**Background**

We make 1U rack switches for data rooms. Their fans wear out first, and changing one now means shutting the switch down and opening it. We need a hot-swap fan module: a plug-in unit with its own small fan, which a technician changes from behind while the switch runs. Two sit side by side in the rear panel and blow the switch's air out into the hot aisle. It is a middle-priced product: cost matters, but a failed swap costs more.

**Goals**

- Carry off 40 W of heat with the air warming by no more than 15 K.
- Swap without tools or loose parts. It must not fit upside down.
- Run day and night for five years in air at 40 °C.
- Withstand a 30 N pull at any one grip, with a factor of 1.5 against lasting bend.
- Leave no opening wider than 5 mm in the outer face.
- Be earthed before power connects, and report the fan's speed.

**Constraints**

- Volume: 4,000 a year.
- Panel: 1U, 44.45 mm high. Each bay is 59.4 mm wide and 41 mm high inside, at 70 mm pitch, with a flat bare-metal floor level with its mouth. The panel between bays is free for fixings, placed where the designer asks.
- Host socket: card edge, 2 x 6 contacts at 2.54 mm pitch, for a card 1.6 mm thick and 17.6 mm wide. It is on the bay's centreline, with the slot's middle 4.9 mm above the floor, both within 0.2 mm. The slot runs from 49 to 57 mm behind the panel's outer face.
- The host can carry guides up to 25 mm either side of the socket.
- Nothing may reach more than 70 mm behind the panel's outer face or 20 mm outside it.
- Supply: 12 V, 0.3 A running.
- Our trade is pressed and welded sheet metal. We have no moulding machines, and assembly is one bench with hand tools. Electronics are bought in.

**Design reasoning**

Heights are from the bay's floor, sideways sizes from its centreline, and depths from the module's front face unless stated.

## What the switch asks for

The air needed is 40 W / (1.2 kg/m³ x 1,005 J/kgK x 15 K) = 2.2 l/s at 20 °C, or 2.5 l/s at the 55 °C (1.08 kg/m³) that reaches the fan from a 40 °C room. The hard mechanical case is a technician tugging one grip with 30 N while the other side sticks. The hard fit is blind: the card must find a socket that nobody can see.

## Getting the air through a 41 mm bay

**1. One stock fan, 40 x 40 x 20 mm.** Forty is the largest common frame that the bay's height takes. The chosen unit moves 11.2 CFM, or 5.3 l/s, in free air. I assume half of that against the switch's resistance, 2.6 l/s. A 28 mm deep fan would push harder, but it would leave at most 21 mm in front of the socket for a circuit board that needs 23 mm. I specify two ball bearings and a speed output.

**2. The fan sinks into the floor.** Standing on a 1 mm floor, it would reach 41 mm, the bay's full height. So the floor has a window 41 mm wide, and the fan hangs from the faceplate by two screws, 0.5 mm clear of the bay's floor. Its top is then at 40.5 mm.

**3. Fifty hexagonal vents, and a guard on the inlet.** They are 4.2 mm across flats at 5 mm pitch, which leaves webs of 0.8 mm and opens (4.2/5)² = 70% of the field. The fan's outlet lies directly on the plate, so only the leads' channel gives its air a side path.

With an open inlet, the blades could be touched while they run down after the module is pulled. A 0.8 mm sheet guard therefore lies on it, held by two screws in the fan's upper holes, with its lower edge 0.5 mm above the tray's floor. Its ring slots are 3 mm wide and 2.5 mm from the blades; ISO 13857 asks for at least 2 mm behind openings of up to 4 mm. They leave about 490 of the 740 mm² between hub and bore open. At 2.5 l/s the air passes them at 5.1 m/s, which costs about 1.2 x 5.1² / 2 = 16 Pa of the fan's 95.

## A drawer that cannot catch

**4. A faceplate and an open channel, both of galvanised steel.** A moulded frame is out, as the shop has no moulding machines. A single folded blank would still need its walls joined to the face, and it would have one thickness throughout. With two pieces, the face can be 0.8 mm, no thicker than the webs between its vents are wide, and the tray 1 mm. The face is of S250GD, for the pull on the grips, and the tray of DX51D. The face is painted dark grey and the tray stays bare, to earth itself on the bay.

**5. A flat underside.** The tray is 59 mm wide and 40.5 mm high, with 0.2 mm of play at each side. The face and fan end 0.5 mm above its underside and the faceplate's feet 1.0 mm above, so no edge meets the sill. The upper rear corners of the walls are rounded to 20 mm as a lead-in.

## Holding on in a 10 mm gap

**6. Two captive thumb screws, which are also the grips.** A latch needs a separate handle and holds with some play. Screws press the ears against the panel, which closes the joint and adds an earth path. The price is up to seven turns each. The units are stock: M3, 6 mm knob, 3.5 mm stroke. Undone, a spring holds the tip 0.2 mm inside the ear's back; done up, it reaches 3.3 mm beyond. I ask the chassis for M3 nuts at 34.25 mm either side, at heights of 10.5 mm on the left and 33.5 mm on the right.

**7. One low ear and one high ear.** Neighbouring faces are 70 − 60 = 10 mm apart. Two ears side by side with 1 mm between would get 4.5 mm each, and the screw's ferrule is 6.2 mm across. Nested one above the other, each ear is 8.75 mm wide, with 1 mm between them in height.

## Finding the socket blind

**8. A floating board.** A rigid card would carry every error of the bay into the socket's contacts once the screws are tight. The board lies instead on three pressed seats, and two standoffs pass through its slots under washers. It can move 0.6 mm to each side and 0.6 mm upward. Sideways it needs 0.2 (play) + 0.2 (socket) = 0.4 mm. At rest the card's middle is at 4.6 mm, so a socket at 4.9 mm is in the middle of the lift.

**9. Two prongs go first.** They lead the tongue by 4 mm and ask for two funnels on the host. Each tapers by 1.5 mm a side, against 0.2 + 0.6 + 0.2 = 1.0 mm of possible error. They stand at −18 and +16 mm, as a key. The ears stop the module with the tongue 0.8 mm short of the slot's bottom.

**10. A small circuit.** It has a resettable fuse, a surge clamp and a filter, which, like the contacts, are not drawn in the program. The contacts are staggered: ground meets first, then 12 V and the speed signal, and a presence contact last.

## Joining face and tray

**11. Collars locate, welds hold.** The faceplate's two feet lie on the tray's floor, over collars that are then flared. The tray's front flanges lie on the plate's back with a 7 mm lap, and three projection welds a side join them. Flat electrodes leave the front unmarked. The flanges start at 16 mm, so that the fan's leads pass below them.

## Making

- **Faceplate:** progressive die, then tumbled. Turret punching would take 50 x 4,000 = 200,000 vent hits a year. The webs are as wide as the sheet is thick, so the vents are shared among three stations. Powder coat follows welding, with the ear backs and ferrule seats masked.
- **Tray:** progressive die, one inside bend radius of 1 mm. Seats, collars and the lead hook all come from the sheet. It is masked from the powder.
- **Guard:** blanked and countersunk from the face's sheet, and left bare.
- **Board:** 1.6 mm FR4, routed, with gold contacts and a chamfered tongue.
- **Bought:** fan, four 5 x 10 mm countersunk thread-forming screws, captive screw units, M3 x 6 self-clinching standoffs, M3 x 5 screws with locking patch, washers, 3-way header and plug, cable tie.

## Assembly

1. Bring the tray's collars up into the feet, weld the flanges, flare the collars and coat the face.
2. Clinch the standoffs; flare the captive screws into the ears.
3. Screw the guard to the fan's inlet. Lower the fan 3 mm behind the face, slide it forward with its leads under the flange, let it down into the window and drive its two front screws.
4. Lay the soldered board over the standoffs and fit the washers and screws.
5. Plug in the leads and tie them to the hook, with slack for the float.
6. Test current, speed signal, air direction and float; try the module in a gauge bay.

## Check against the brief

- **40 W at 15 K:** missed by the estimate, with the guard on. 2.6 l/s is assumed without the guard, against 2.5 needed. If the fan's pressure falls evenly as its flow rises, it has 95 x (1 − 2.5/5.3) = 50 Pa at 2.5 l/s, for about 45 Pa in the switch and 16 Pa in the guard. These are for air of 1.2 kg/m³; at 55 °C all three fall alike. A stronger 40 x 20 fan within 0.3 A must be chosen, then tested in the switch.
- **No tools, no loose parts:** no loose parts is met, by the ferrules' lips. No tools is not shown: the unit's 0.6 Nm takes 0.6 / 0.003 = 200 N at the knob's rim, so a torque for fingers must be found by test.
- **Not upside down:** missed. It can be neither fastened nor connected, but it slides in. I ask the switch for a 3 mm tab in the middle of the bay's roof, 30 mm behind the panel, to stop an upturned floor; the answer is open. The screws miss their nuts by at least 3 mm in height, and the card is some 31 mm above the socket.
- **Five years at 40 °C:** 43,800 h, to be confirmed by the fan maker's life test. I order to 50,000 h at 55 °C.
- **30 N with a factor of 1.5:** not yet shown, with the low ear still to be tested. From knob to weld line is 10.25 mm. Over the high ear's 19 mm, 30 x 10.25 / (19 x 0.8²/6) = 152 MPa. The low ear, 18.5 mm high, gives 156 MPa by the same sum, but only one weld lies within its height, so it needs a test. DX51D, with a yield of about 220, would leave a factor of 1.4. A 1 mm face would cut the stress by a third, but it would be thicker than its webs are wide. The face is instead of S250GD, a galvanised sheet with a yield of at least 250 MPa: 250 / 156 = 1.6, at the price of a sheet that is harder to punch and fold. The factor is 7% above the 1.5 asked, and assumes an even bend. Both ears must be pulled at 45 N; the left flange, which no leads pass, can reach lower for a fourth weld.
- **Openings under 5 mm:** met, 4.2 mm across flats and 4.85 mm across corners.
- **Earth before power:** not yet shown. The bare tray is on the bay's floor long before the contacts meet, but only by its weight, so the bond must be measured.
- **Speed report:** met, through the fan's third lead.
- **Bay, pitch and 1U:** met. The face's top is at 41.5 mm, and 1.25 mm separates an ear from the next face.
- **Reach:** met, 60.2 mm behind the panel's outer face and 15.4 mm outside it with the screws undone.
- **0.3 A running:** met, 2.4 W / 12 V = 0.2 A. At plug-in the filter's capacitor briefly draws more.
- **Cost:** not costed; the dies and bought parts need quotes.

Another weak spot remains. The 0.5 mm slit under the face, about 20 mm² against 764 mm² of vents, lets some hot air back in. A soft strip must close it.

design.py (build123d, millimetres) builds the pieces and their assembly, and ends with product, the parts list, where each made piece names the folder of its shop programs. Its other words: bodies: what moves as one, the first standing still; joins: how the copies of a body hold; joints: a tree, each at 0 in the pose drawn; flexible: thin and springy; stops: copies that meet at the end of a range; springs: their two ends; cables: drawn only; order: each copy with the way it comes from, and how far; show: about six seconds of the product at work; set: formed after fitting; hosted: borne by the machine named in part_of; part_of: the larger machine; in_place: wound, tied or threaded where it sits; yearly: how many are made in a year; spec: the ratings, loads, sizes and flows of such a product; tools: tool points with their payload.

FILE: design.py
"""Hot-swap fan module for a 1U rack switch: a 40 mm fan in a sheet-steel drawer with two captive screws."""
from math import cos, radians

from build123d import *


# Fan, a stock unit of 40 x 40 x 20 with holes on a 32 square, and its standard screws
FAN, FAN_DEPTH, FAN_PITCH = 40, 20, 32
FAN_LIFT = 0.5  # over the tray's underside, on which the module slides
FAN_Z = FAN_LIFT + FAN / 2
FAN_FLANGE, FAN_PAD, FAN_BORE, BARREL_D, TUBE_D = 2.5, 12, 37.8, 40.2, 7.8
HUB_D, HUB_RECESS, LABEL_D, LABEL_T = 22, 0.2, 20.5, 0.1
STRUT_W, STRUT_ANGLES, LEAD_ANGLE, LEAD_STRUT_W = 2.3, (75, 195), -25, 5.5
CHANNEL_W, CHANNEL_DEPTH, LEAD_D = 3.5, 1.4, 1.1
FAN_HOLE, INLET_R, LEAD_HOLE_AT, LEAD_HOLE_L = 4.3, 0.8, 8.5, 2
IMPELLER_AT, IMPELLER_L, IMPELLER_NOSE, TIP_GAP = 5.5, 13.5, 1.2, 0.5
BLADES, BLADE_H, BLADE_T, BLADE_CAMBER, BLADE_SECTIONS = 5, 11, 0.9, 1.3, ((9, 9), (19, 21))  # radius and width
STATOR_D, STATOR_L = 21.5, 2.5
FAN_SCREW_HEAD, FAN_SCREW_RIM = 6.4, 0.2
FAN_SCREW_D, FAN_SCREW_L = 5, 10
FAN_SCREWS = [(s * FAN_PITCH / 2, FAN_Z + s * FAN_PITCH / 2) for s in (-1, 1)]

# Faceplate; the high ear of one module nests over the low ear of the next
FACE_T, FACE_W, FACE_TOP, FACE_CORNER, EAR_ROOT_R = 0.8, 60, 41.5, 1, 0.6
EARS_W, EAR_LOW, EAR_STEP, EAR_GAP = 77.5, 3, 22, 1
LOW_EAR_TOP, HIGH_EAR_BOTTOM = EAR_STEP - EAR_GAP / 2, EAR_STEP + EAR_GAP / 2
VENT_AF, VENT_PITCH, VENT_COLUMNS = 4.2, 5, (4, 5, 6, 7, 6, 7, 6, 5, 4)
VENT_XS = [(i - len(VENT_COLUMNS) // 2) * VENT_PITCH * cos(radians(30)) for i in range(len(VENT_COLUMNS))]
FAN_SCREW_HOLE = 5.3
FOOT_IN, FOOT_OUT, FOOT_R = 20.5, 29.5, 0.8
RELIEF_W = 1  # narrow and round-ended, to clear the countersink
FOOT_HEEL, FOOT_L = 2.4, 14

# Finger guard on the fan's inlet, of the face's sheet; its lower edge stays above the tray's floor
GUARD_T, GUARD_RISE, GUARD_BAR, GUARD_SLOTS = FACE_T, 1, 1.5, ((18, 15), (14, 11))  # outer and inner radius
GUARD_SCREWS = [(s * FAN_PITCH / 2, FAN_PITCH / 2) for s in (-1, 1)]  # from the fan's axis

# Tray; nothing stands below its floor
TRAY_T, TRAY_R, TRAY_W, TRAY_DEPTH, TRAY_H, TRAY_CORNER = 1, 1, 59, 49, 40.5, 20
FLANGE_LOW, WINDOW_END = 16, 21.5
TRAY_FRONT = FACE_T + TRAY_R + TRAY_T
FLOOR_EDGE = TRAY_W / 2 - TRAY_R - TRAY_T
HOOK_W, HOOK_SLOT, HOOK_Z, HOOK_SLOT_END, HOOK_ROOT, HOOK_ANGLE = 2.5, 1, 25.5, 34, 33, 17
HOOK_L = 13.5

# Tray to faceplate: a collar drawn from the floor locates each foot and is flared in it, and each flange has three
# projection welds: nuggets of 3 in a lap of 7, made between flat bar electrodes 6 wide, which leave the front unmarked
LAP_X = (FOOT_IN + FLOOR_EDGE) / 2
COLLAR_BORE, COLLAR_HOLE, COLLAR_FLARE, COLLARS = 2.5, 3.6, 0.3, [(s * LAP_X, 8.5) for s in (-1, 1)]
PROJECTION_D, PROJECTION_H, WELD_ZS = 1.4, 0.5, (19.5, 28, 36.5)

# Captive panel screws, stock flare-in units with a knurled tail, ISO metric M3 x 0.5 into the chassis
KNOB_SPAN, KNOB_RISE = 68.5, 23
KNOBS = [(s * KNOB_SPAN / 2, EAR_STEP + s * KNOB_RISE / 2) for s in (-1, 1)]
KNOB_D, KNOB_L, KNOB_OUT, KNOB_CHAMFER, KNURLS, KNURL_DEPTH = 6, 4.4, 10.2, 0.3, 28, 0.18
CROSS_L, CROSS_W, CROSS_DEPTH, CROSS_CONE = 3.6, 0.8, 1.6, 2.2
FERRULE_D, FERRULE_L, CUP_D, SPRING_D, SPRING_WIRE, SPRING_TURNS = 6.2, 4.2, 5.4, 5.1, 0.4, 5
THREAD_D, THREAD_PITCH, THREAD_L, STROKE, SCREW_FLOAT = 3, 0.5, 3, 3.5, 0.3
TIP_INSIDE = 0.2  # the undone screw ends so far short of the back of the ear
LIP_D, LIP_T, SHOULDER_D, FERRULE_HOLE, FLARE = 2.7, 1.2, 3.9, 4.7, 0.4
NECK_D, FERRULE_BORE = LIP_D - 2 * SCREW_FLOAT, THREAD_D + 2 * SCREW_FLOAT
SCREW_L = KNOB_OUT + FACE_T - TIP_INSIDE
NECK_END = SCREW_L - THREAD_L
SPRING_L = NECK_END - LIP_T
SHOULDER_L, CUP_FLOOR = SPRING_L - STROKE, KNOB_OUT - SPRING_L

# Interface board, for a card-edge socket of 2 x 6 contacts at 2.54 pitch and a 1.6 card
BOARD_W, BOARD_FRONT, BOARD_REAR, BOARD_T, BOARD_CORNER = 46, 25, 48, 1.6, 1
CONTACTS, CONTACT_PITCH, TONGUE_W, TONGUE_END, TONGUE_LEAD = 6, 2.54, 17.6, 57, 1
# Two tapered prongs enter the funnels beside the socket before the tongue does; their unequal places are the key
PRONGS, PRONG_W, PRONG_AHEAD, PRONG_LEAD = (-18, 16), 5, 4, 1.5
# The board floats: it lies on three seats, and the standoffs pass through its slots and hold the washers clear of it
STANDOFF_D, STANDOFF_L, STANDOFFS = 4.2, 6, [(-11, 39), (11, 39)]  # self-clinching, in holes of their own size
BOARD_FLOAT, BOARD_LIFT, SLOT_W = 0.6, 0.6, 4.5  # to each side, and upward
SEAT_D, SEATS = 3.2, [(0, 28), (-20, 42.5), (20, 42.5)]
BOARD_SCREW_L, WASHER_D, WASHER_HOLE, WASHER_T = 5, 7, 3.2, 0.5
BOARD_Z = STANDOFF_L - BOARD_LIFT - BOARD_T
SEAT_H = BOARD_Z - TRAY_T

# Fan connector, wire-to-board, 3 ways at 2.0 pitch
HEADER_AT, WAYS, WAY_PITCH, PIN, PIN_L, PIN_HOLE = (19, 31.5), 3, 2, 0.5, 3.4, 0.75
HEADER_W, HEADER_L, HEADER_H, HEADER_WALL, HEADER_FLOOR, MATED_H = 4.5, 7.9, 6, 0.5, 1.5, 8
HEADER_OFFSET, PLUG_GRIP = 0.55, 0.04  # the housing stands off its row of pins

# Cable tie round the hook and the leads
TIE_W, TIE_T, TIE_HEAD, TIE_HEAD_H, TIE_AT = 2.5, 1, 4.5, 3.5, 10

ON_BASE = (Align.CENTER, Align.CENTER, Align.MIN)
UNDER_TOP = (Align.CENTER, Align.CENTER, Align.MAX)
OUTWARD = (Align.MIN, Align.CENTER)


def cross_recess():
    """Outline of a cross recess."""
    with BuildSketch() as cross:
        Rectangle(CROSS_L, CROSS_W)
        Rectangle(CROSS_W, CROSS_L)
    return cross.sketch


def knurl_outline():
    """Corners of the knob's straight knurl: a land and a vee groove to each tooth."""
    tooth = [(-0.15, KNOB_D / 2), (0.15, KNOB_D / 2), (0.5, KNOB_D / 2 - KNURL_DEPTH)]
    return [tuple(Vector(r, 0).rotate(Axis.Z, (i + part) * 360 / KNURLS))[:2] for i in range(KNURLS) for part, r in tooth]


def make_faceplate():
    """Front face on z = 0; the feet are folded back toward -z, and lie on top of the tray's floor."""
    half, ear, bend, foot_level = FACE_W / 2, EARS_W / 2, TRAY_T + FOOT_R + FACE_T, TRAY_T + FACE_T / 2
    with BuildPart() as plate:
        with BuildSketch() as face:
            Polygon((-ear, EAR_LOW), (-FOOT_OUT, EAR_LOW), (-FOOT_OUT, bend), (FOOT_OUT, bend), (FOOT_OUT, EAR_LOW),
                    (half, EAR_LOW), (half, HIGH_EAR_BOTTOM), (ear, HIGH_EAR_BOTTOM), (ear, FACE_TOP), (-half, FACE_TOP),
                    (-half, LOW_EAR_TOP), (-ear, LOW_EAR_TOP), align=None)
            fillet([v for v in face.vertices() if abs(v.X) > half + 1 or v.Y > EAR_STEP + EAR_GAP], FACE_CORNER)
            fillet(face.vertices().sort_by_distance((0, EAR_STEP))[:2], EAR_ROOT_R)
            with Locations((0, FAN_LIFT)):
                Rectangle(2 * (FOOT_IN - RELIEF_W), bend, align=(Align.CENTER, Align.MIN))
            with Locations([(s * (FOOT_IN - RELIEF_W / 2), 0) for s in (-1, 1)]):
                SlotOverall(2 * EAR_LOW, RELIEF_W, rotation=90, mode=Mode.SUBTRACT)
            for x, count in zip(VENT_XS, VENT_COLUMNS):
                with Locations((x, FAN_Z)), GridLocations(0, VENT_PITCH, 1, count):
                    RegularPolygon(VENT_AF / 2, 6, major_radius=False, mode=Mode.SUBTRACT)
        extrude(amount=-FACE_T)
        # Feet, narrowed behind the bend to the flat of the tray's floor
        with BuildSketch(Plane.YZ.offset(FOOT_IN)):
            with BuildLine():
                FilletPolyline((EAR_LOW, -FACE_T / 2), (foot_level, -FACE_T / 2), (foot_level, -FOOT_L), radius=FOOT_R + FACE_T / 2)
            trace(line_width=FACE_T)
        foot = extrude(amount=FOOT_OUT - FOOT_IN, dir=(1, 0, 0))
        mirror(foot, Plane.YZ)
        with Locations([(s * FOOT_OUT, 0, -FOOT_HEEL) for s in (-1, 1)]):
            Box(2 * (FOOT_OUT - FLOOR_EDGE), bend * 2, FOOT_L, align=UNDER_TOP, mode=Mode.SUBTRACT)
        with Locations([Pos(x, TRAY_T + FACE_T, -depth) * Rot(X=-90) for x, depth in COLLARS]):
            CounterSinkHole(COLLAR_HOLE / 2, COLLAR_HOLE / 2 + COLLAR_FLARE, FACE_T, 90)
        with Locations(FAN_SCREWS):
            CounterSinkHole(FAN_SCREW_HOLE / 2, FAN_SCREW_HEAD / 2, FACE_T, 90)
        with Locations([Pos(x, y, -FACE_T) * Rot(X=180) for x, y in KNOBS]):
            CounterSinkHole(FERRULE_HOLE / 2, FERRULE_HOLE / 2 + FLARE, FACE_T, 90)
    return plate.part


def make_tray():
    """As joined, with its collars flared and its weld projections pressed flat. Underside of the floor on z = 0."""
    wall = (TRAY_W - TRAY_T) / 2
    with BuildPart() as tray:
        with BuildSketch(Plane.XZ):
            with BuildLine():
                FilletPolyline((-wall, TRAY_H), (-wall, TRAY_T / 2), (wall, TRAY_T / 2), (wall, TRAY_H), radius=TRAY_R + TRAY_T / 2)
            trace(line_width=TRAY_T)
        extrude(amount=TRAY_DEPTH, dir=(0, 1, 0))
        with BuildSketch(Plane.YZ) as side:
            with Locations((TRAY_FRONT, 0)):
                Rectangle(TRAY_DEPTH - TRAY_FRONT, TRAY_H, align=Align.MIN)
            fillet(side.vertices().sort_by_distance((TRAY_DEPTH, TRAY_H))[0], TRAY_CORNER)
        extrude(amount=TRAY_W, both=True, mode=Mode.INTERSECT)
        # Flanges that lie on the back of the faceplate, above the leads
        with BuildSketch(Plane.XY.offset(FLANGE_LOW)):
            with BuildLine():
                FilletPolyline((wall, TRAY_FRONT + 1), (wall, FACE_T + TRAY_T / 2), (FOOT_IN, FACE_T + TRAY_T / 2), radius=TRAY_R + TRAY_T / 2)
            trace(line_width=TRAY_T)
        flange = extrude(amount=TRAY_H - FLANGE_LOW, dir=(0, 0, 1))
        mirror(flange, Plane.YZ)
        # Window in which the fan sits
        Box(2 * FOOT_IN, 2 * WINDOW_END, 2 * TRAY_T, mode=Mode.SUBTRACT)
        # Hook for the leads, bent inward from the right wall
        with BuildSketch(Plane.YZ.offset(wall)):
            with Locations((HOOK_SLOT_END, HOOK_Z)):
                Rectangle(HOOK_SLOT_END - HOOK_ROOT + HOOK_L + HOOK_SLOT, HOOK_W + 2 * HOOK_SLOT, align=(Align.MAX, Align.CENTER))
                Rectangle(HOOK_SLOT_END - HOOK_ROOT, HOOK_W, align=(Align.MAX, Align.CENTER), mode=Mode.SUBTRACT)
        extrude(amount=TRAY_T, both=True, mode=Mode.SUBTRACT)
        with BuildSketch(Plane.XY.offset(HOOK_Z)):
            with BuildLine():
                root = JernArc((wall, HOOK_ROOT), (0, -1), TRAY_R + TRAY_T / 2, -HOOK_ANGLE)
                Line(root @ 1, root @ 1 + (root % 1) * (HOOK_L - root.length))
            trace(line_width=TRAY_T)
        extrude(amount=HOOK_W / 2, both=True)
        # Embossed seats for the board
        with Locations([(x, y, TRAY_T) for x, y in SEATS]):
            Cone(SEAT_D / 2 + SEAT_H, SEAT_D / 2, SEAT_H, align=ON_BASE)
        with Locations(SEATS):
            Cone(SEAT_D / 2 + SEAT_H, SEAT_D / 2, SEAT_H, align=ON_BASE, mode=Mode.SUBTRACT)
        with Locations(STANDOFFS):
            Hole(STANDOFF_D / 2, TRAY_T)
        # Collars in the faceplate's feet
        with Locations([(x, y, TRAY_T + FACE_T) for x, y in COLLARS]):
            Cylinder(COLLAR_HOLE / 2, FACE_T, align=UNDER_TOP)
            Cone(COLLAR_HOLE / 2, COLLAR_HOLE / 2 + COLLAR_FLARE, COLLAR_FLARE, align=UNDER_TOP)
            Hole(COLLAR_BORE / 2, TRAY_T + FACE_T)
    return tray.part


def make_ferrule():
    """With its tail flared in the ear; it bears on z = 0. Its lip keeps the screw, whose thread is rolled after it has passed."""
    bore, tail, flare_from = FERRULE_BORE / 2, FERRULE_HOLE / 2, FLARE - FACE_T
    with BuildPart() as ferrule:
        with BuildSketch(Plane.XZ):
            Polygon((tail, 0), (FERRULE_D / 2, 0), (FERRULE_D / 2, FERRULE_L), (CUP_D / 2, FERRULE_L), (CUP_D / 2, CUP_FLOOR),
                    (LIP_D / 2, CUP_FLOOR), (LIP_D / 2, CUP_FLOOR - LIP_T), (bore, CUP_FLOOR - LIP_T), (bore, flare_from),
                    (bore + FLARE, -FACE_T), (tail + FLARE, -FACE_T), (tail, flare_from), align=None)
        revolve(axis=Axis.Z)
    return ferrule.part


def make_thumb_screw():
    """Underside of the knob on z = 0."""
    with BuildPart() as screw:
        Cylinder(KNOB_D / 2, KNOB_L, align=ON_BASE)
        chamfer(screw.edges().filter_by(GeomType.CIRCLE), KNOB_CHAMFER)
        with BuildSketch():
            Polygon(*knurl_outline(), align=None)
        extrude(amount=KNOB_L, mode=Mode.INTERSECT)
        with BuildSketch(Plane.XY.offset(KNOB_L)):
            add(cross_recess())
        extrude(amount=-CROSS_DEPTH, mode=Mode.SUBTRACT)
        with Locations((0, 0, KNOB_L)):
            Cone(CROSS_W / 2, CROSS_CONE / 2, CROSS_DEPTH, align=UNDER_TOP, mode=Mode.SUBTRACT)
        Cylinder(SHOULDER_D / 2, SHOULDER_L, align=UNDER_TOP)
        Cylinder(NECK_D / 2, NECK_END, align=UNDER_TOP)
        with Locations((0, 0, -NECK_END)):
            Cylinder(THREAD_D / 2, THREAD_L, align=UNDER_TOP)
        chamfer(screw.edges().sort_by(Axis.Z)[0], KNOB_CHAMFER)
    return screw.part


def make_spring():
    """As fitted, with flat ends."""
    with BuildPart() as spring:
        with BuildLine():
            coil = Helix(SPRING_L / SPRING_TURNS, SPRING_L, (SPRING_D - SPRING_WIRE) / 2)
        with BuildSketch(Plane(coil @ 0, z_dir=coil % 0)):
            Circle(SPRING_WIRE / 2)
        sweep(is_frenet=True)
        Box(2 * SPRING_D, 2 * SPRING_D, SPRING_L, align=ON_BASE, mode=Mode.INTERSECT)
    return spring.part


def make_board():
    """Underside on z = 0; the tongue carries the gold contacts."""
    with BuildPart() as board:
        with BuildSketch() as outline:
            with Locations((0, BOARD_FRONT)):
                Rectangle(BOARD_W, BOARD_REAR - BOARD_FRONT, align=(Align.CENTER, Align.MIN))
                Rectangle(TONGUE_W, TONGUE_END - BOARD_FRONT, align=(Align.CENTER, Align.MIN))
            chamfer(outline.vertices().group_by(Axis.Y)[-1], TONGUE_LEAD)
            side, tip = PRONG_W / 2, PRONG_W / 2 - PRONG_LEAD
            with Locations([(x, TONGUE_END) for x in PRONGS]):
                Rectangle(PRONG_W, TONGUE_END - BOARD_REAR, align=(Align.CENTER, Align.MAX))
                Polygon((-side, 0), (side, 0), (tip, PRONG_AHEAD), (-tip, PRONG_AHEAD), align=None)
            fillet(outline.vertices().filter_by_position(Axis.Y, BOARD_FRONT, BOARD_REAR), BOARD_CORNER)
            with Locations(STANDOFFS):
                SlotOverall(STANDOFF_D + 2 * BOARD_FLOAT, SLOT_W, mode=Mode.SUBTRACT)
        extrude(amount=BOARD_T)
        with Locations(HEADER_AT), GridLocations(0, WAY_PITCH, 1, WAYS):
            Hole(PIN_HOLE / 2)
    return board.part


def make_fan_frame():
    """Outlet face on z = 0, inlet toward -z."""
    with BuildPart() as frame:
        with BuildSketch(Plane.XY, Plane.XY.offset(FAN_FLANGE - FAN_DEPTH)):
            RectangleRounded(FAN, FAN, (FAN - FAN_PITCH) / 2)
        extrude(amount=-FAN_FLANGE)
        with BuildSketch():
            Circle(BARREL_D / 2)
            Rectangle(FAN, FAN, mode=Mode.INTERSECT)
            Rectangle(FAN, FAN_PAD)
            Rectangle(FAN_PAD, FAN)
            with GridLocations(FAN_PITCH, FAN_PITCH, 2, 2):
                Circle(TUBE_D / 2)
        extrude(amount=-FAN_DEPTH)
        Hole(FAN_BORE / 2)
        fillet(frame.faces().sort_by(Axis.Z)[0].inner_wires().edges(), INLET_R)
        with GridLocations(FAN_PITCH, FAN_PITCH, 2, 2):
            Hole(FAN_HOLE / 2)
        # Motor seat on its struts; the wide strut is a channel for the leads
        with BuildSketch(Plane.XY.offset(-HUB_RECESS)):
            with Locations([Rot(Z=angle) for angle in STRUT_ANGLES]):
                Rectangle(FAN / 2, STRUT_W, align=OUTWARD)
            with Locations(Rot(Z=LEAD_ANGLE)):
                Rectangle(FAN / 2, LEAD_STRUT_W, align=OUTWARD)
            Circle(HUB_D / 2)
        extrude(amount=HUB_RECESS - FAN_FLANGE)
        with Locations(Rot(Z=LEAD_ANGLE) * Pos(LEAD_HOLE_AT, 0)):
            Box(FAN / 2, CHANNEL_W, CHANNEL_DEPTH, align=(*OUTWARD, Align.MAX), mode=Mode.SUBTRACT)
            Box(LEAD_HOLE_L, CHANNEL_W, FAN_FLANGE, align=UNDER_TOP, mode=Mode.SUBTRACT)
    return frame.part


def make_impeller():
    """Outlet end of the hub on z = 0; the cambered blades drive the air toward +z."""
    with BuildPart() as blade:
        for radius, width in BLADE_SECTIONS:
            with BuildSketch(Plane.YZ.offset(radius)):
                with BuildLine():
                    for camber in (BLADE_CAMBER - BLADE_T / 2, BLADE_CAMBER + BLADE_T / 2):
                        SagittaArc((width / 2, -1), (-width / 2, -1 - BLADE_H), camber)
                make_face()
        loft()
        Cylinder(FAN_BORE / 2 - TIP_GAP, IMPELLER_L, align=UNDER_TOP, mode=Mode.INTERSECT)
    with BuildPart() as impeller:
        Cylinder(HUB_D / 2, IMPELLER_L, align=UNDER_TOP)
        fillet(impeller.edges().sort_by(Axis.Z)[0], IMPELLER_NOSE)
        with PolarLocations(0, BLADES):
            add(blade.part)
    return impeller.part


def make_motor_stator():
    """The rim of its driver board, between the motor seat and the impeller; the rest lies inside the hub."""
    with BuildPart() as stator:
        with Locations((0, 0, -FAN_FLANGE)):
            Cylinder(STATOR_D / 2, STATOR_L, align=UNDER_TOP)
    return stator.part


def make_hub_label():
    with BuildPart() as label:
        Cylinder(LABEL_D / 2, LABEL_T, align=ON_BASE)
    return label.part


def make_guard():
    """Its front, which lies on the fan's inlet, on z = 0."""
    with BuildPart() as guard:
        with BuildSketch():
            with Locations((0, FAN / 2)):
                RectangleRounded(FAN, FAN - GUARD_RISE, (FAN - FAN_PITCH) / 2, align=(Align.CENTER, Align.MAX))
            for outer, inner in GUARD_SLOTS:
                Circle(outer, mode=Mode.SUBTRACT)
                Circle(inner)
            # Three bars across, which end within the rim
            with PolarLocations(0, 3):
                Rectangle(2 * GUARD_SLOTS[0][0] + GUARD_BAR, GUARD_BAR)
        extrude(amount=-GUARD_T)
        with Locations([Pos(x, y, -GUARD_T) * Rot(X=180) for x, y in GUARD_SCREWS]):
            CounterSinkHole(FAN_SCREW_HOLE / 2, FAN_SCREW_HEAD / 2, GUARD_T, 90)
    return guard.part

def make_fan_screw():
    r, head = FAN_SCREW_D / 2, FAN_SCREW_HEAD / 2
    with BuildPart() as screw:
        with BuildSketch(Plane.XZ):
            Polygon((0, -FAN_SCREW_L), (r - 0.6, -FAN_SCREW_L), (r, 1 - FAN_SCREW_L), (r, r - head), (head, 0), (head, FAN_SCREW_RIM),
                    (CROSS_CONE / 2, FAN_SCREW_RIM), (0, -CROSS_DEPTH), align=None)
        revolve(axis=Axis.Z)
        with BuildSketch(Plane.XY.offset(FAN_SCREW_RIM)):
            add(cross_recess())
        extrude(amount=-CROSS_DEPTH, taper=10, mode=Mode.SUBTRACT)
    return screw.part


def make_standoff():
    """Self-clinching: its flush hexagon head and the groove under it lock in the sheet, and are drawn plain"""
    with BuildPart() as standoff:
        Cylinder(STANDOFF_D / 2, STANDOFF_L, align=ON_BASE)
        Hole(THREAD_D / 2)
    return standoff.part


def make_board_screw():
    """ISO 7045 M3 pan head."""
    head_d, head_h = 5.6, 2.4
    with BuildPart() as screw:
        Cylinder(head_d / 2, head_h, align=ON_BASE)
        fillet(screw.edges().sort_by(Axis.Z)[-1], head_h / 2)
        Cylinder(THREAD_D / 2, BOARD_SCREW_L, align=UNDER_TOP)
        with BuildSketch(Plane.XY.offset(head_h)):
            add(cross_recess())
        extrude(amount=-CROSS_DEPTH, mode=Mode.SUBTRACT)
    return screw.part


def make_washer():
    """ISO 7089 M3."""
    with BuildPart() as washer:
        Cylinder(WASHER_D / 2, WASHER_T, align=ON_BASE)
        Hole(WASHER_HOLE / 2)
    return washer.part


def make_fan_header():
    with BuildPart() as header:
        with Locations((HEADER_OFFSET, 0, 0)):
            Box(HEADER_W, HEADER_L, HEADER_H, align=ON_BASE)
        with Locations((HEADER_OFFSET, 0, HEADER_FLOOR)):
            Box(HEADER_W - 2 * HEADER_WALL, HEADER_L - 2 * HEADER_WALL, HEADER_H, align=ON_BASE, mode=Mode.SUBTRACT)
        with GridLocations(0, WAY_PITCH, 1, WAYS):
            Box(PIN, PIN, PIN_L, align=UNDER_TOP)
    return header.part

def make_fan_plug():
    with BuildPart() as plug:
        with Locations((HEADER_OFFSET, 0, HEADER_FLOOR)):
            Box(HEADER_W - 2 * HEADER_WALL + PLUG_GRIP, HEADER_L - 2 * HEADER_WALL, MATED_H - HEADER_FLOOR, align=ON_BASE)
        with Locations((HEADER_OFFSET, 0, HEADER_H)):
            Box(HEADER_W, HEADER_L, MATED_H - HEADER_H, align=ON_BASE)
    return plug.part


def make_cable_tie():
    """Drawn tight round the hook, which runs along y through the origin, and the leads on its -x side."""
    across, high = TRAY_T + LEAD_D, WAYS * LEAD_D
    with BuildPart() as tie:
        with BuildSketch(Plane.XZ), Locations((-LEAD_D / 2, 0)):
            RectangleRounded(across + 2 * TIE_T, high + 2 * TIE_T, TIE_T)
            Rectangle(across, high, mode=Mode.SUBTRACT)
        extrude(amount=TIE_W / 2, both=True)
        with Locations((-LEAD_D / 2, 0, high / 2)):
            Box(TIE_HEAD, TIE_HEAD, TIE_HEAD_H, align=ON_BASE)
        # Opening for the strap and its pawl
        with Locations((-LEAD_D / 2, 0, high / 2 + TIE_T)):
            Box(TIE_HEAD - 2 * TIE_T, TIE_W, TIE_HEAD_H, align=ON_BASE, mode=Mode.SUBTRACT)
    return tie.part


def on_hook(distance):
    """A place on the middle of the hook, so far from its root; y points back to the root."""
    bend = TRAY_R + TRAY_T / 2
    axis = Pos((TRAY_W - TRAY_T) / 2 - bend, HOOK_ROOT, HOOK_Z)
    return axis * Rot(Z=-HOOK_ANGLE) * Pos(bend, bend * radians(HOOK_ANGLE) - distance)


def facing_front(x, y, z):
    """Turns a piece's +z toward the user."""
    return Pos(x, y, z) * Rot(X=90)


def lead(colour, way, across):
    """One fan lead: from the driver board along the strut, up beside the fan, along the hook and down into the plug."""
    out = Vector(1, 0, 0).rotate(Axis.Y, -LEAD_ANGLE)
    side, hub = out.cross(Axis.Y.direction), Vector(0, FACE_T + CHANNEL_DEPTH - LEAD_D / 2, FAN_Z)
    back = Vector(0, 1, 0).rotate(Axis.Z, -HOOK_ANGLE)
    stations = [Plane(Vector(0, FACE_T + FAN_FLANGE, FAN_Z) + out * LEAD_HOLE_AT, side, (0, -1, 0)),
                Plane(hub + out * LABEL_D / 2, side, out),
                Plane(hub + out * (FAN / 2 + 3.5), side, out),
                Plane(((FAN + TRAY_W) / 4, FAN_DEPTH / 3, FAN / 4), (0, 0, 1), (0, 1, 0)),
                *[Plane((on_hook(at) * Pos(-(TRAY_T + LEAD_D) / 2, 0)).position, (0, 0, 1), back) for at in (HOOK_L, TIE_AT - TIE_W)]]
    through = [["frame", s.origin + s.x_dir * across * LEAD_D, s.z_dir] for s in stations]
    way_y = HEADER_AT[1] + (way - (WAYS + 1) / 2) * WAY_PITCH
    through.append(["board", [HEADER_AT[0], way_y, BOARD_Z + BOARD_T + MATED_H], [0, 0, -1]])
    return {"d": LEAD_D, "finish": f"{colour} plastic", "through": through}


if __name__ == "__main__":
    at_fan = facing_front(0, FACE_T, FAN_Z)
    at_guard = at_fan * Pos(0, 0, -FAN_DEPTH)
    screw_places = [facing_front(x, 0, z) * Rot(Z=30 if x > 0 else -25) for x, z in FAN_SCREWS]
    screw_places += [at_guard * Pos(x, y, -GUARD_T) * Rot(X=180) for x, y in GUARD_SCREWS]
    at_header = Pos(*HEADER_AT, BOARD_Z + BOARD_T)
    ferrule, spring, thumb_screw, fan_screw = make_ferrule(), make_spring(), make_thumb_screw(), make_fan_screw()
    standoff, washer, board_screw = make_standoff(), make_washer(), make_board_screw()
    assembly = Compound(children=[
        facing_front(0, 0, 0) * make_faceplate(),  # Faceplate-1
        Pos(0, 0, 0) * make_tray(),  # Tray-1
        *[facing_front(x, 0, z) * ferrule for x, z in KNOBS],  # Ferrule
        *[facing_front(x, -CUP_FLOOR, z) * spring for x, z in KNOBS],  # Spring
        *[facing_front(x, -KNOB_OUT, z) * Rot(Z=15) * thumb_screw for x, z in KNOBS],  # Thumb screw
        at_fan * make_fan_frame(),  # Fan frame-1
        at_fan * make_motor_stator(),  # Motor stator-1
        at_fan * Pos(0, 0, -IMPELLER_AT) * Rot(Z=-25) * make_impeller(),  # Impeller-1
        at_fan * Pos(0, 0, -HUB_RECESS) * make_hub_label(),  # Hub label-1
        at_guard * make_guard(),  # Guard-1
        *[place * fan_screw for place in screw_places],  # Fan screw
        *[Pos(x, y, 0) * standoff for x, y in STANDOFFS],  # Standoff
        Pos(0, 0, BOARD_Z) * make_board(),  # Board-1
        *[Pos(x, y, STANDOFF_L) * washer for x, y in STANDOFFS],  # Washer
        *[Pos(x, y, STANDOFF_L + WASHER_T) * board_screw for x, y in STANDOFFS],  # Board screw
        at_header * make_fan_header(),  # Fan header-1
        at_header * make_fan_plug(),  # Fan plug-1
        on_hook(TIE_AT) * make_cable_tie(),  # Cable tie-1
    ])

FAN_UNIT = f"fan {FAN} x {FAN_DEPTH} 12 V 2.4 W 8500 rpm 11.2 CFM 95 Pa, two ball bearings, three leads with speed output"
SCREW_UNIT = f"captive panel screw M3, flare-in, hardened steel, 0.6 Nm, stroke {STROKE}, float {SCREW_FLOAT}, preloaded 2 to 4 N"
SIDES = list(zip((1, 2), ("left screw", "right screw"), KNOBS))
TIGHTEN = 360 * STROKE / THREAD_PITCH
FRONT, REAR, ABOVE, BELOW = [0, -1, 0], [0, 1, 0], [0, 0, 1], [0, 0, -1]

product = {
    "name": "Hot-swap fan module for a rack switch",
    "yearly": 4000,
    "part_of": "rack switch",
    "pieces": {
        "Faceplate": {"folder": "faceplate", "material": "galvanised steel S250GD", "finish": "#353538 paint"},
        "Tray": {"folder": "tray", "material": "galvanised steel DX51D", "finish": "zinc steel", "set": True},
        "Board": {"folder": "board", "material": "FR4", "finish": "green plastic"},
        "Guard": {"folder": "guard", "material": "galvanised steel S250GD", "finish": "zinc steel"},
        "Ferrule": {"bought": SCREW_UNIT, "material": "steel", "finish": "zinc steel", "grams": 0.7, "set": True},
        "Spring": {"bought": SCREW_UNIT, "material": "stainless steel 304", "finish": "stainless steel", "grams": 0.1},
        "Thumb screw": {"bought": SCREW_UNIT, "material": "steel", "finish": "zinc steel", "grams": 1.4, "hosted": True,
                        "threads": [{"male": True, "d": THREAD_D, "pitch": THREAD_PITCH, "from": [0, 0, -NECK_END], "to": [0, 0, -SCREW_L]}]},
        "Fan frame": {"bought": FAN_UNIT, "material": "PBT-GF30 V0", "finish": "black plastic", "grams": 13},
        "Impeller": {"bought": FAN_UNIT, "material": "PBT-GF30 V0", "finish": "black plastic", "grams": 10},  # with its cup and magnet
        "Motor stator": {"bought": FAN_UNIT, "material": "steel", "finish": "#1d4a3a plastic", "grams": 9},  # with its winding and bearings
        "Hub label": {"bought": FAN_UNIT, "material": "PET", "finish": "white plastic", "grams": 0.1},
        "Fan screw": {"bought": f"countersunk thread-forming screw {FAN_SCREW_D} x {FAN_SCREW_L}", "material": "steel", "finish": "nickel", "grams": 1.2,
                      "threads": [{"male": True, "d": FAN_SCREW_D, "pitch": -1.6, "from": [0, 0, (FAN_SCREW_D - FAN_SCREW_HEAD) / 2], "to": [0, 0, -FAN_SCREW_L]}]},
        "Standoff": {"bought": f"STANDOFF M3x{STANDOFF_L}"},
        "Washer": {"bought": "ISO7089 M3"},
        "Board screw": {"bought": f"ISO7045 M3x{BOARD_SCREW_L}"},  # with a locking patch
        "Fan header": {"bought": "wire-to-board header, 3 ways, 2.0 pitch, 2 A", "material": "PA6", "finish": "white plastic", "grams": 0.3},
        "Fan plug": {"bought": "crimp plug, 3 ways, 2.0 pitch, 2 A", "material": "PA6", "finish": "white plastic", "grams": 0.3},
        "Cable tie": {"bought": f"cable tie {TIE_W} x 100", "material": "PA6", "finish": "black plastic", "grams": 0.1, "flexible": True},
    },
    "bodies": {"frame": ["Faceplate-1"], "rotor": ["Impeller-1"], "board": ["Board-1", "Fan header-1", "Fan plug-1"],
               **{side: [f"Thumb screw-{n}"] for n, side, _ in SIDES}},
    "joins": [["Tray-1", "Faceplate-1", "weld"],  # six projection welds on the flanges, before the face is coated
              ["Tray-1", "Faceplate-1", "stake"],  # the collars in the feet
              *[[f"Ferrule-{n}", "Faceplate-1", "stake"] for n in (1, 2)],
              *[[f"Standoff-{n}", "Tray-1", "press"] for n in (1, 2)],  # clinched
              ["Fan header-1", "Board-1", "solder"], ["Cable tie-1", "Tray-1", "tie"],
              ["Fan plug-1", "Fan header-1", "press"]],  # the connector's own friction lock
    "joints": [{"name": "fan", "type": "hinge", "on": "frame", "moves": "rotor", "at": [0, FACE_T, FAN_Z], "axis": REAR},
               {"name": "board float", "type": "slide", "on": "frame", "moves": "board", "at": [*STANDOFFS[0], BOARD_Z], "axis": [1, 0, 0],
                "range": [-BOARD_FLOAT, BOARD_FLOAT]},
               # In the switch each screw runs in an M3 nut of the chassis, which ties its turn to its slide
               *[{"name": side, "type": "turn-slide", "on": "frame", "moves": side, "at": [x, 0, z], "axis": REAR, "range": [0, STROKE]}
                 for _, side, (x, z) in SIDES]],
    "stops": [*[{"joint": f"{side}.slide", "at": at, "between": [f"Thumb screw-{n}", f"Ferrule-{n}"]} for n, side, _ in SIDES for at in (0, STROKE)],
              *[{"joint": "board float", "at": s * BOARD_FLOAT, "between": ["Board-1", "Standoff-1"]} for s in (-1, 1)]],
    "springs": [{"copy": f"Spring-{n}", "from": ["frame", [x, -CUP_FLOOR, z]], "to": [side, [x, -KNOB_OUT, z]]} for n, side, (x, z) in SIDES],
    "cables": [lead("red", 1, 1), lead("black", 2, 0), lead("yellow", 3, -1)],
    "order": [
        {"group": "board", "steps": [{"put": ["Board-1"]}, {"put": ["Fan header-1"], "from": ABOVE, "travel": 10}]},
        {"group": "fan", "steps": [{"put": ["Fan frame-1", "Motor stator-1", "Impeller-1", "Hub label-1"]},
                                   {"put": ["Guard-1"], "from": REAR, "travel": 10},
                                   {"put": ["Fan screw-3", "Fan screw-4"], "from": REAR, "travel": 20}]},
        {"put": ["Faceplate-1"]},
        {"put": ["Tray-1"], "path": [[0, 0, -1.5], [0, 20, 0]]},
        {"put": ["Standoff-1", "Standoff-2"], "from": BELOW, "travel": 10},
        *[{"put": [f"Ferrule-{n}", f"Spring-{n}", f"Thumb screw-{n}"], "from": FRONT, "travel": 10} for n in (1, 2)],
        # The fan comes down behind the flanges and then forward, so that its leads pass no edge
        {"put": ["@fan"], "path": [[0, 0, 1], [0, 3, 0], [0, 0, 50]]},
        {"put": ["Fan screw-1", "Fan screw-2"], "from": FRONT, "travel": 20},
        {"put": ["@board"], "path": [[0, 0, 5], [0, 40, 0]]},
        {"put": ["Washer-1", "Washer-2"], "from": ABOVE, "travel": 45},
        {"put": ["Board screw-1", "Board screw-2"], "from": ABOVE, "travel": 45},
        {"put": ["Fan plug-1"], "from": ABOVE, "travel": 40},
        {"put": ["Cable tie-1"], "in_place": "tied"}],
    "show": [{"move": {"left screw.slide": STROKE, "left screw.turn": TIGHTEN, "right screw.slide": STROKE, "right screw.turn": TIGHTEN}, "seconds": 1.5},
             {"move": {"fan": 2160}, "seconds": 3, "steady": True},
             {"move": {"left screw.slide": 0, "left screw.turn": 0, "right screw.slide": 0, "right screw.turn": 0}, "seconds": 1.5}],
    "spec": {"size": [EARS_W, TONGUE_END + PRONG_AHEAD + KNOB_OUT + KNOB_L, FACE_TOP], "grams": 113, "volts": 12, "watts": 2.4,
             "mates": [["Fan frame-1", "fan 40"], ["Thumb screw-1", "M3"]],
             # Both screws are undone and both knobs are pulled
             "swap": {"pull": FRONT, "grip": "Thumb screw-2", "release": "right screw", "tools": False, "undo": ["Thumb screw-1", "Thumb screw-2"]},
             "air": {"in": REAR, "watts": 40, "rise": 15},
             "loads": [{"on": f"Thumb screw-{n}", "newtons": 30, "way": FRONT} for n in (1, 2)]},
}
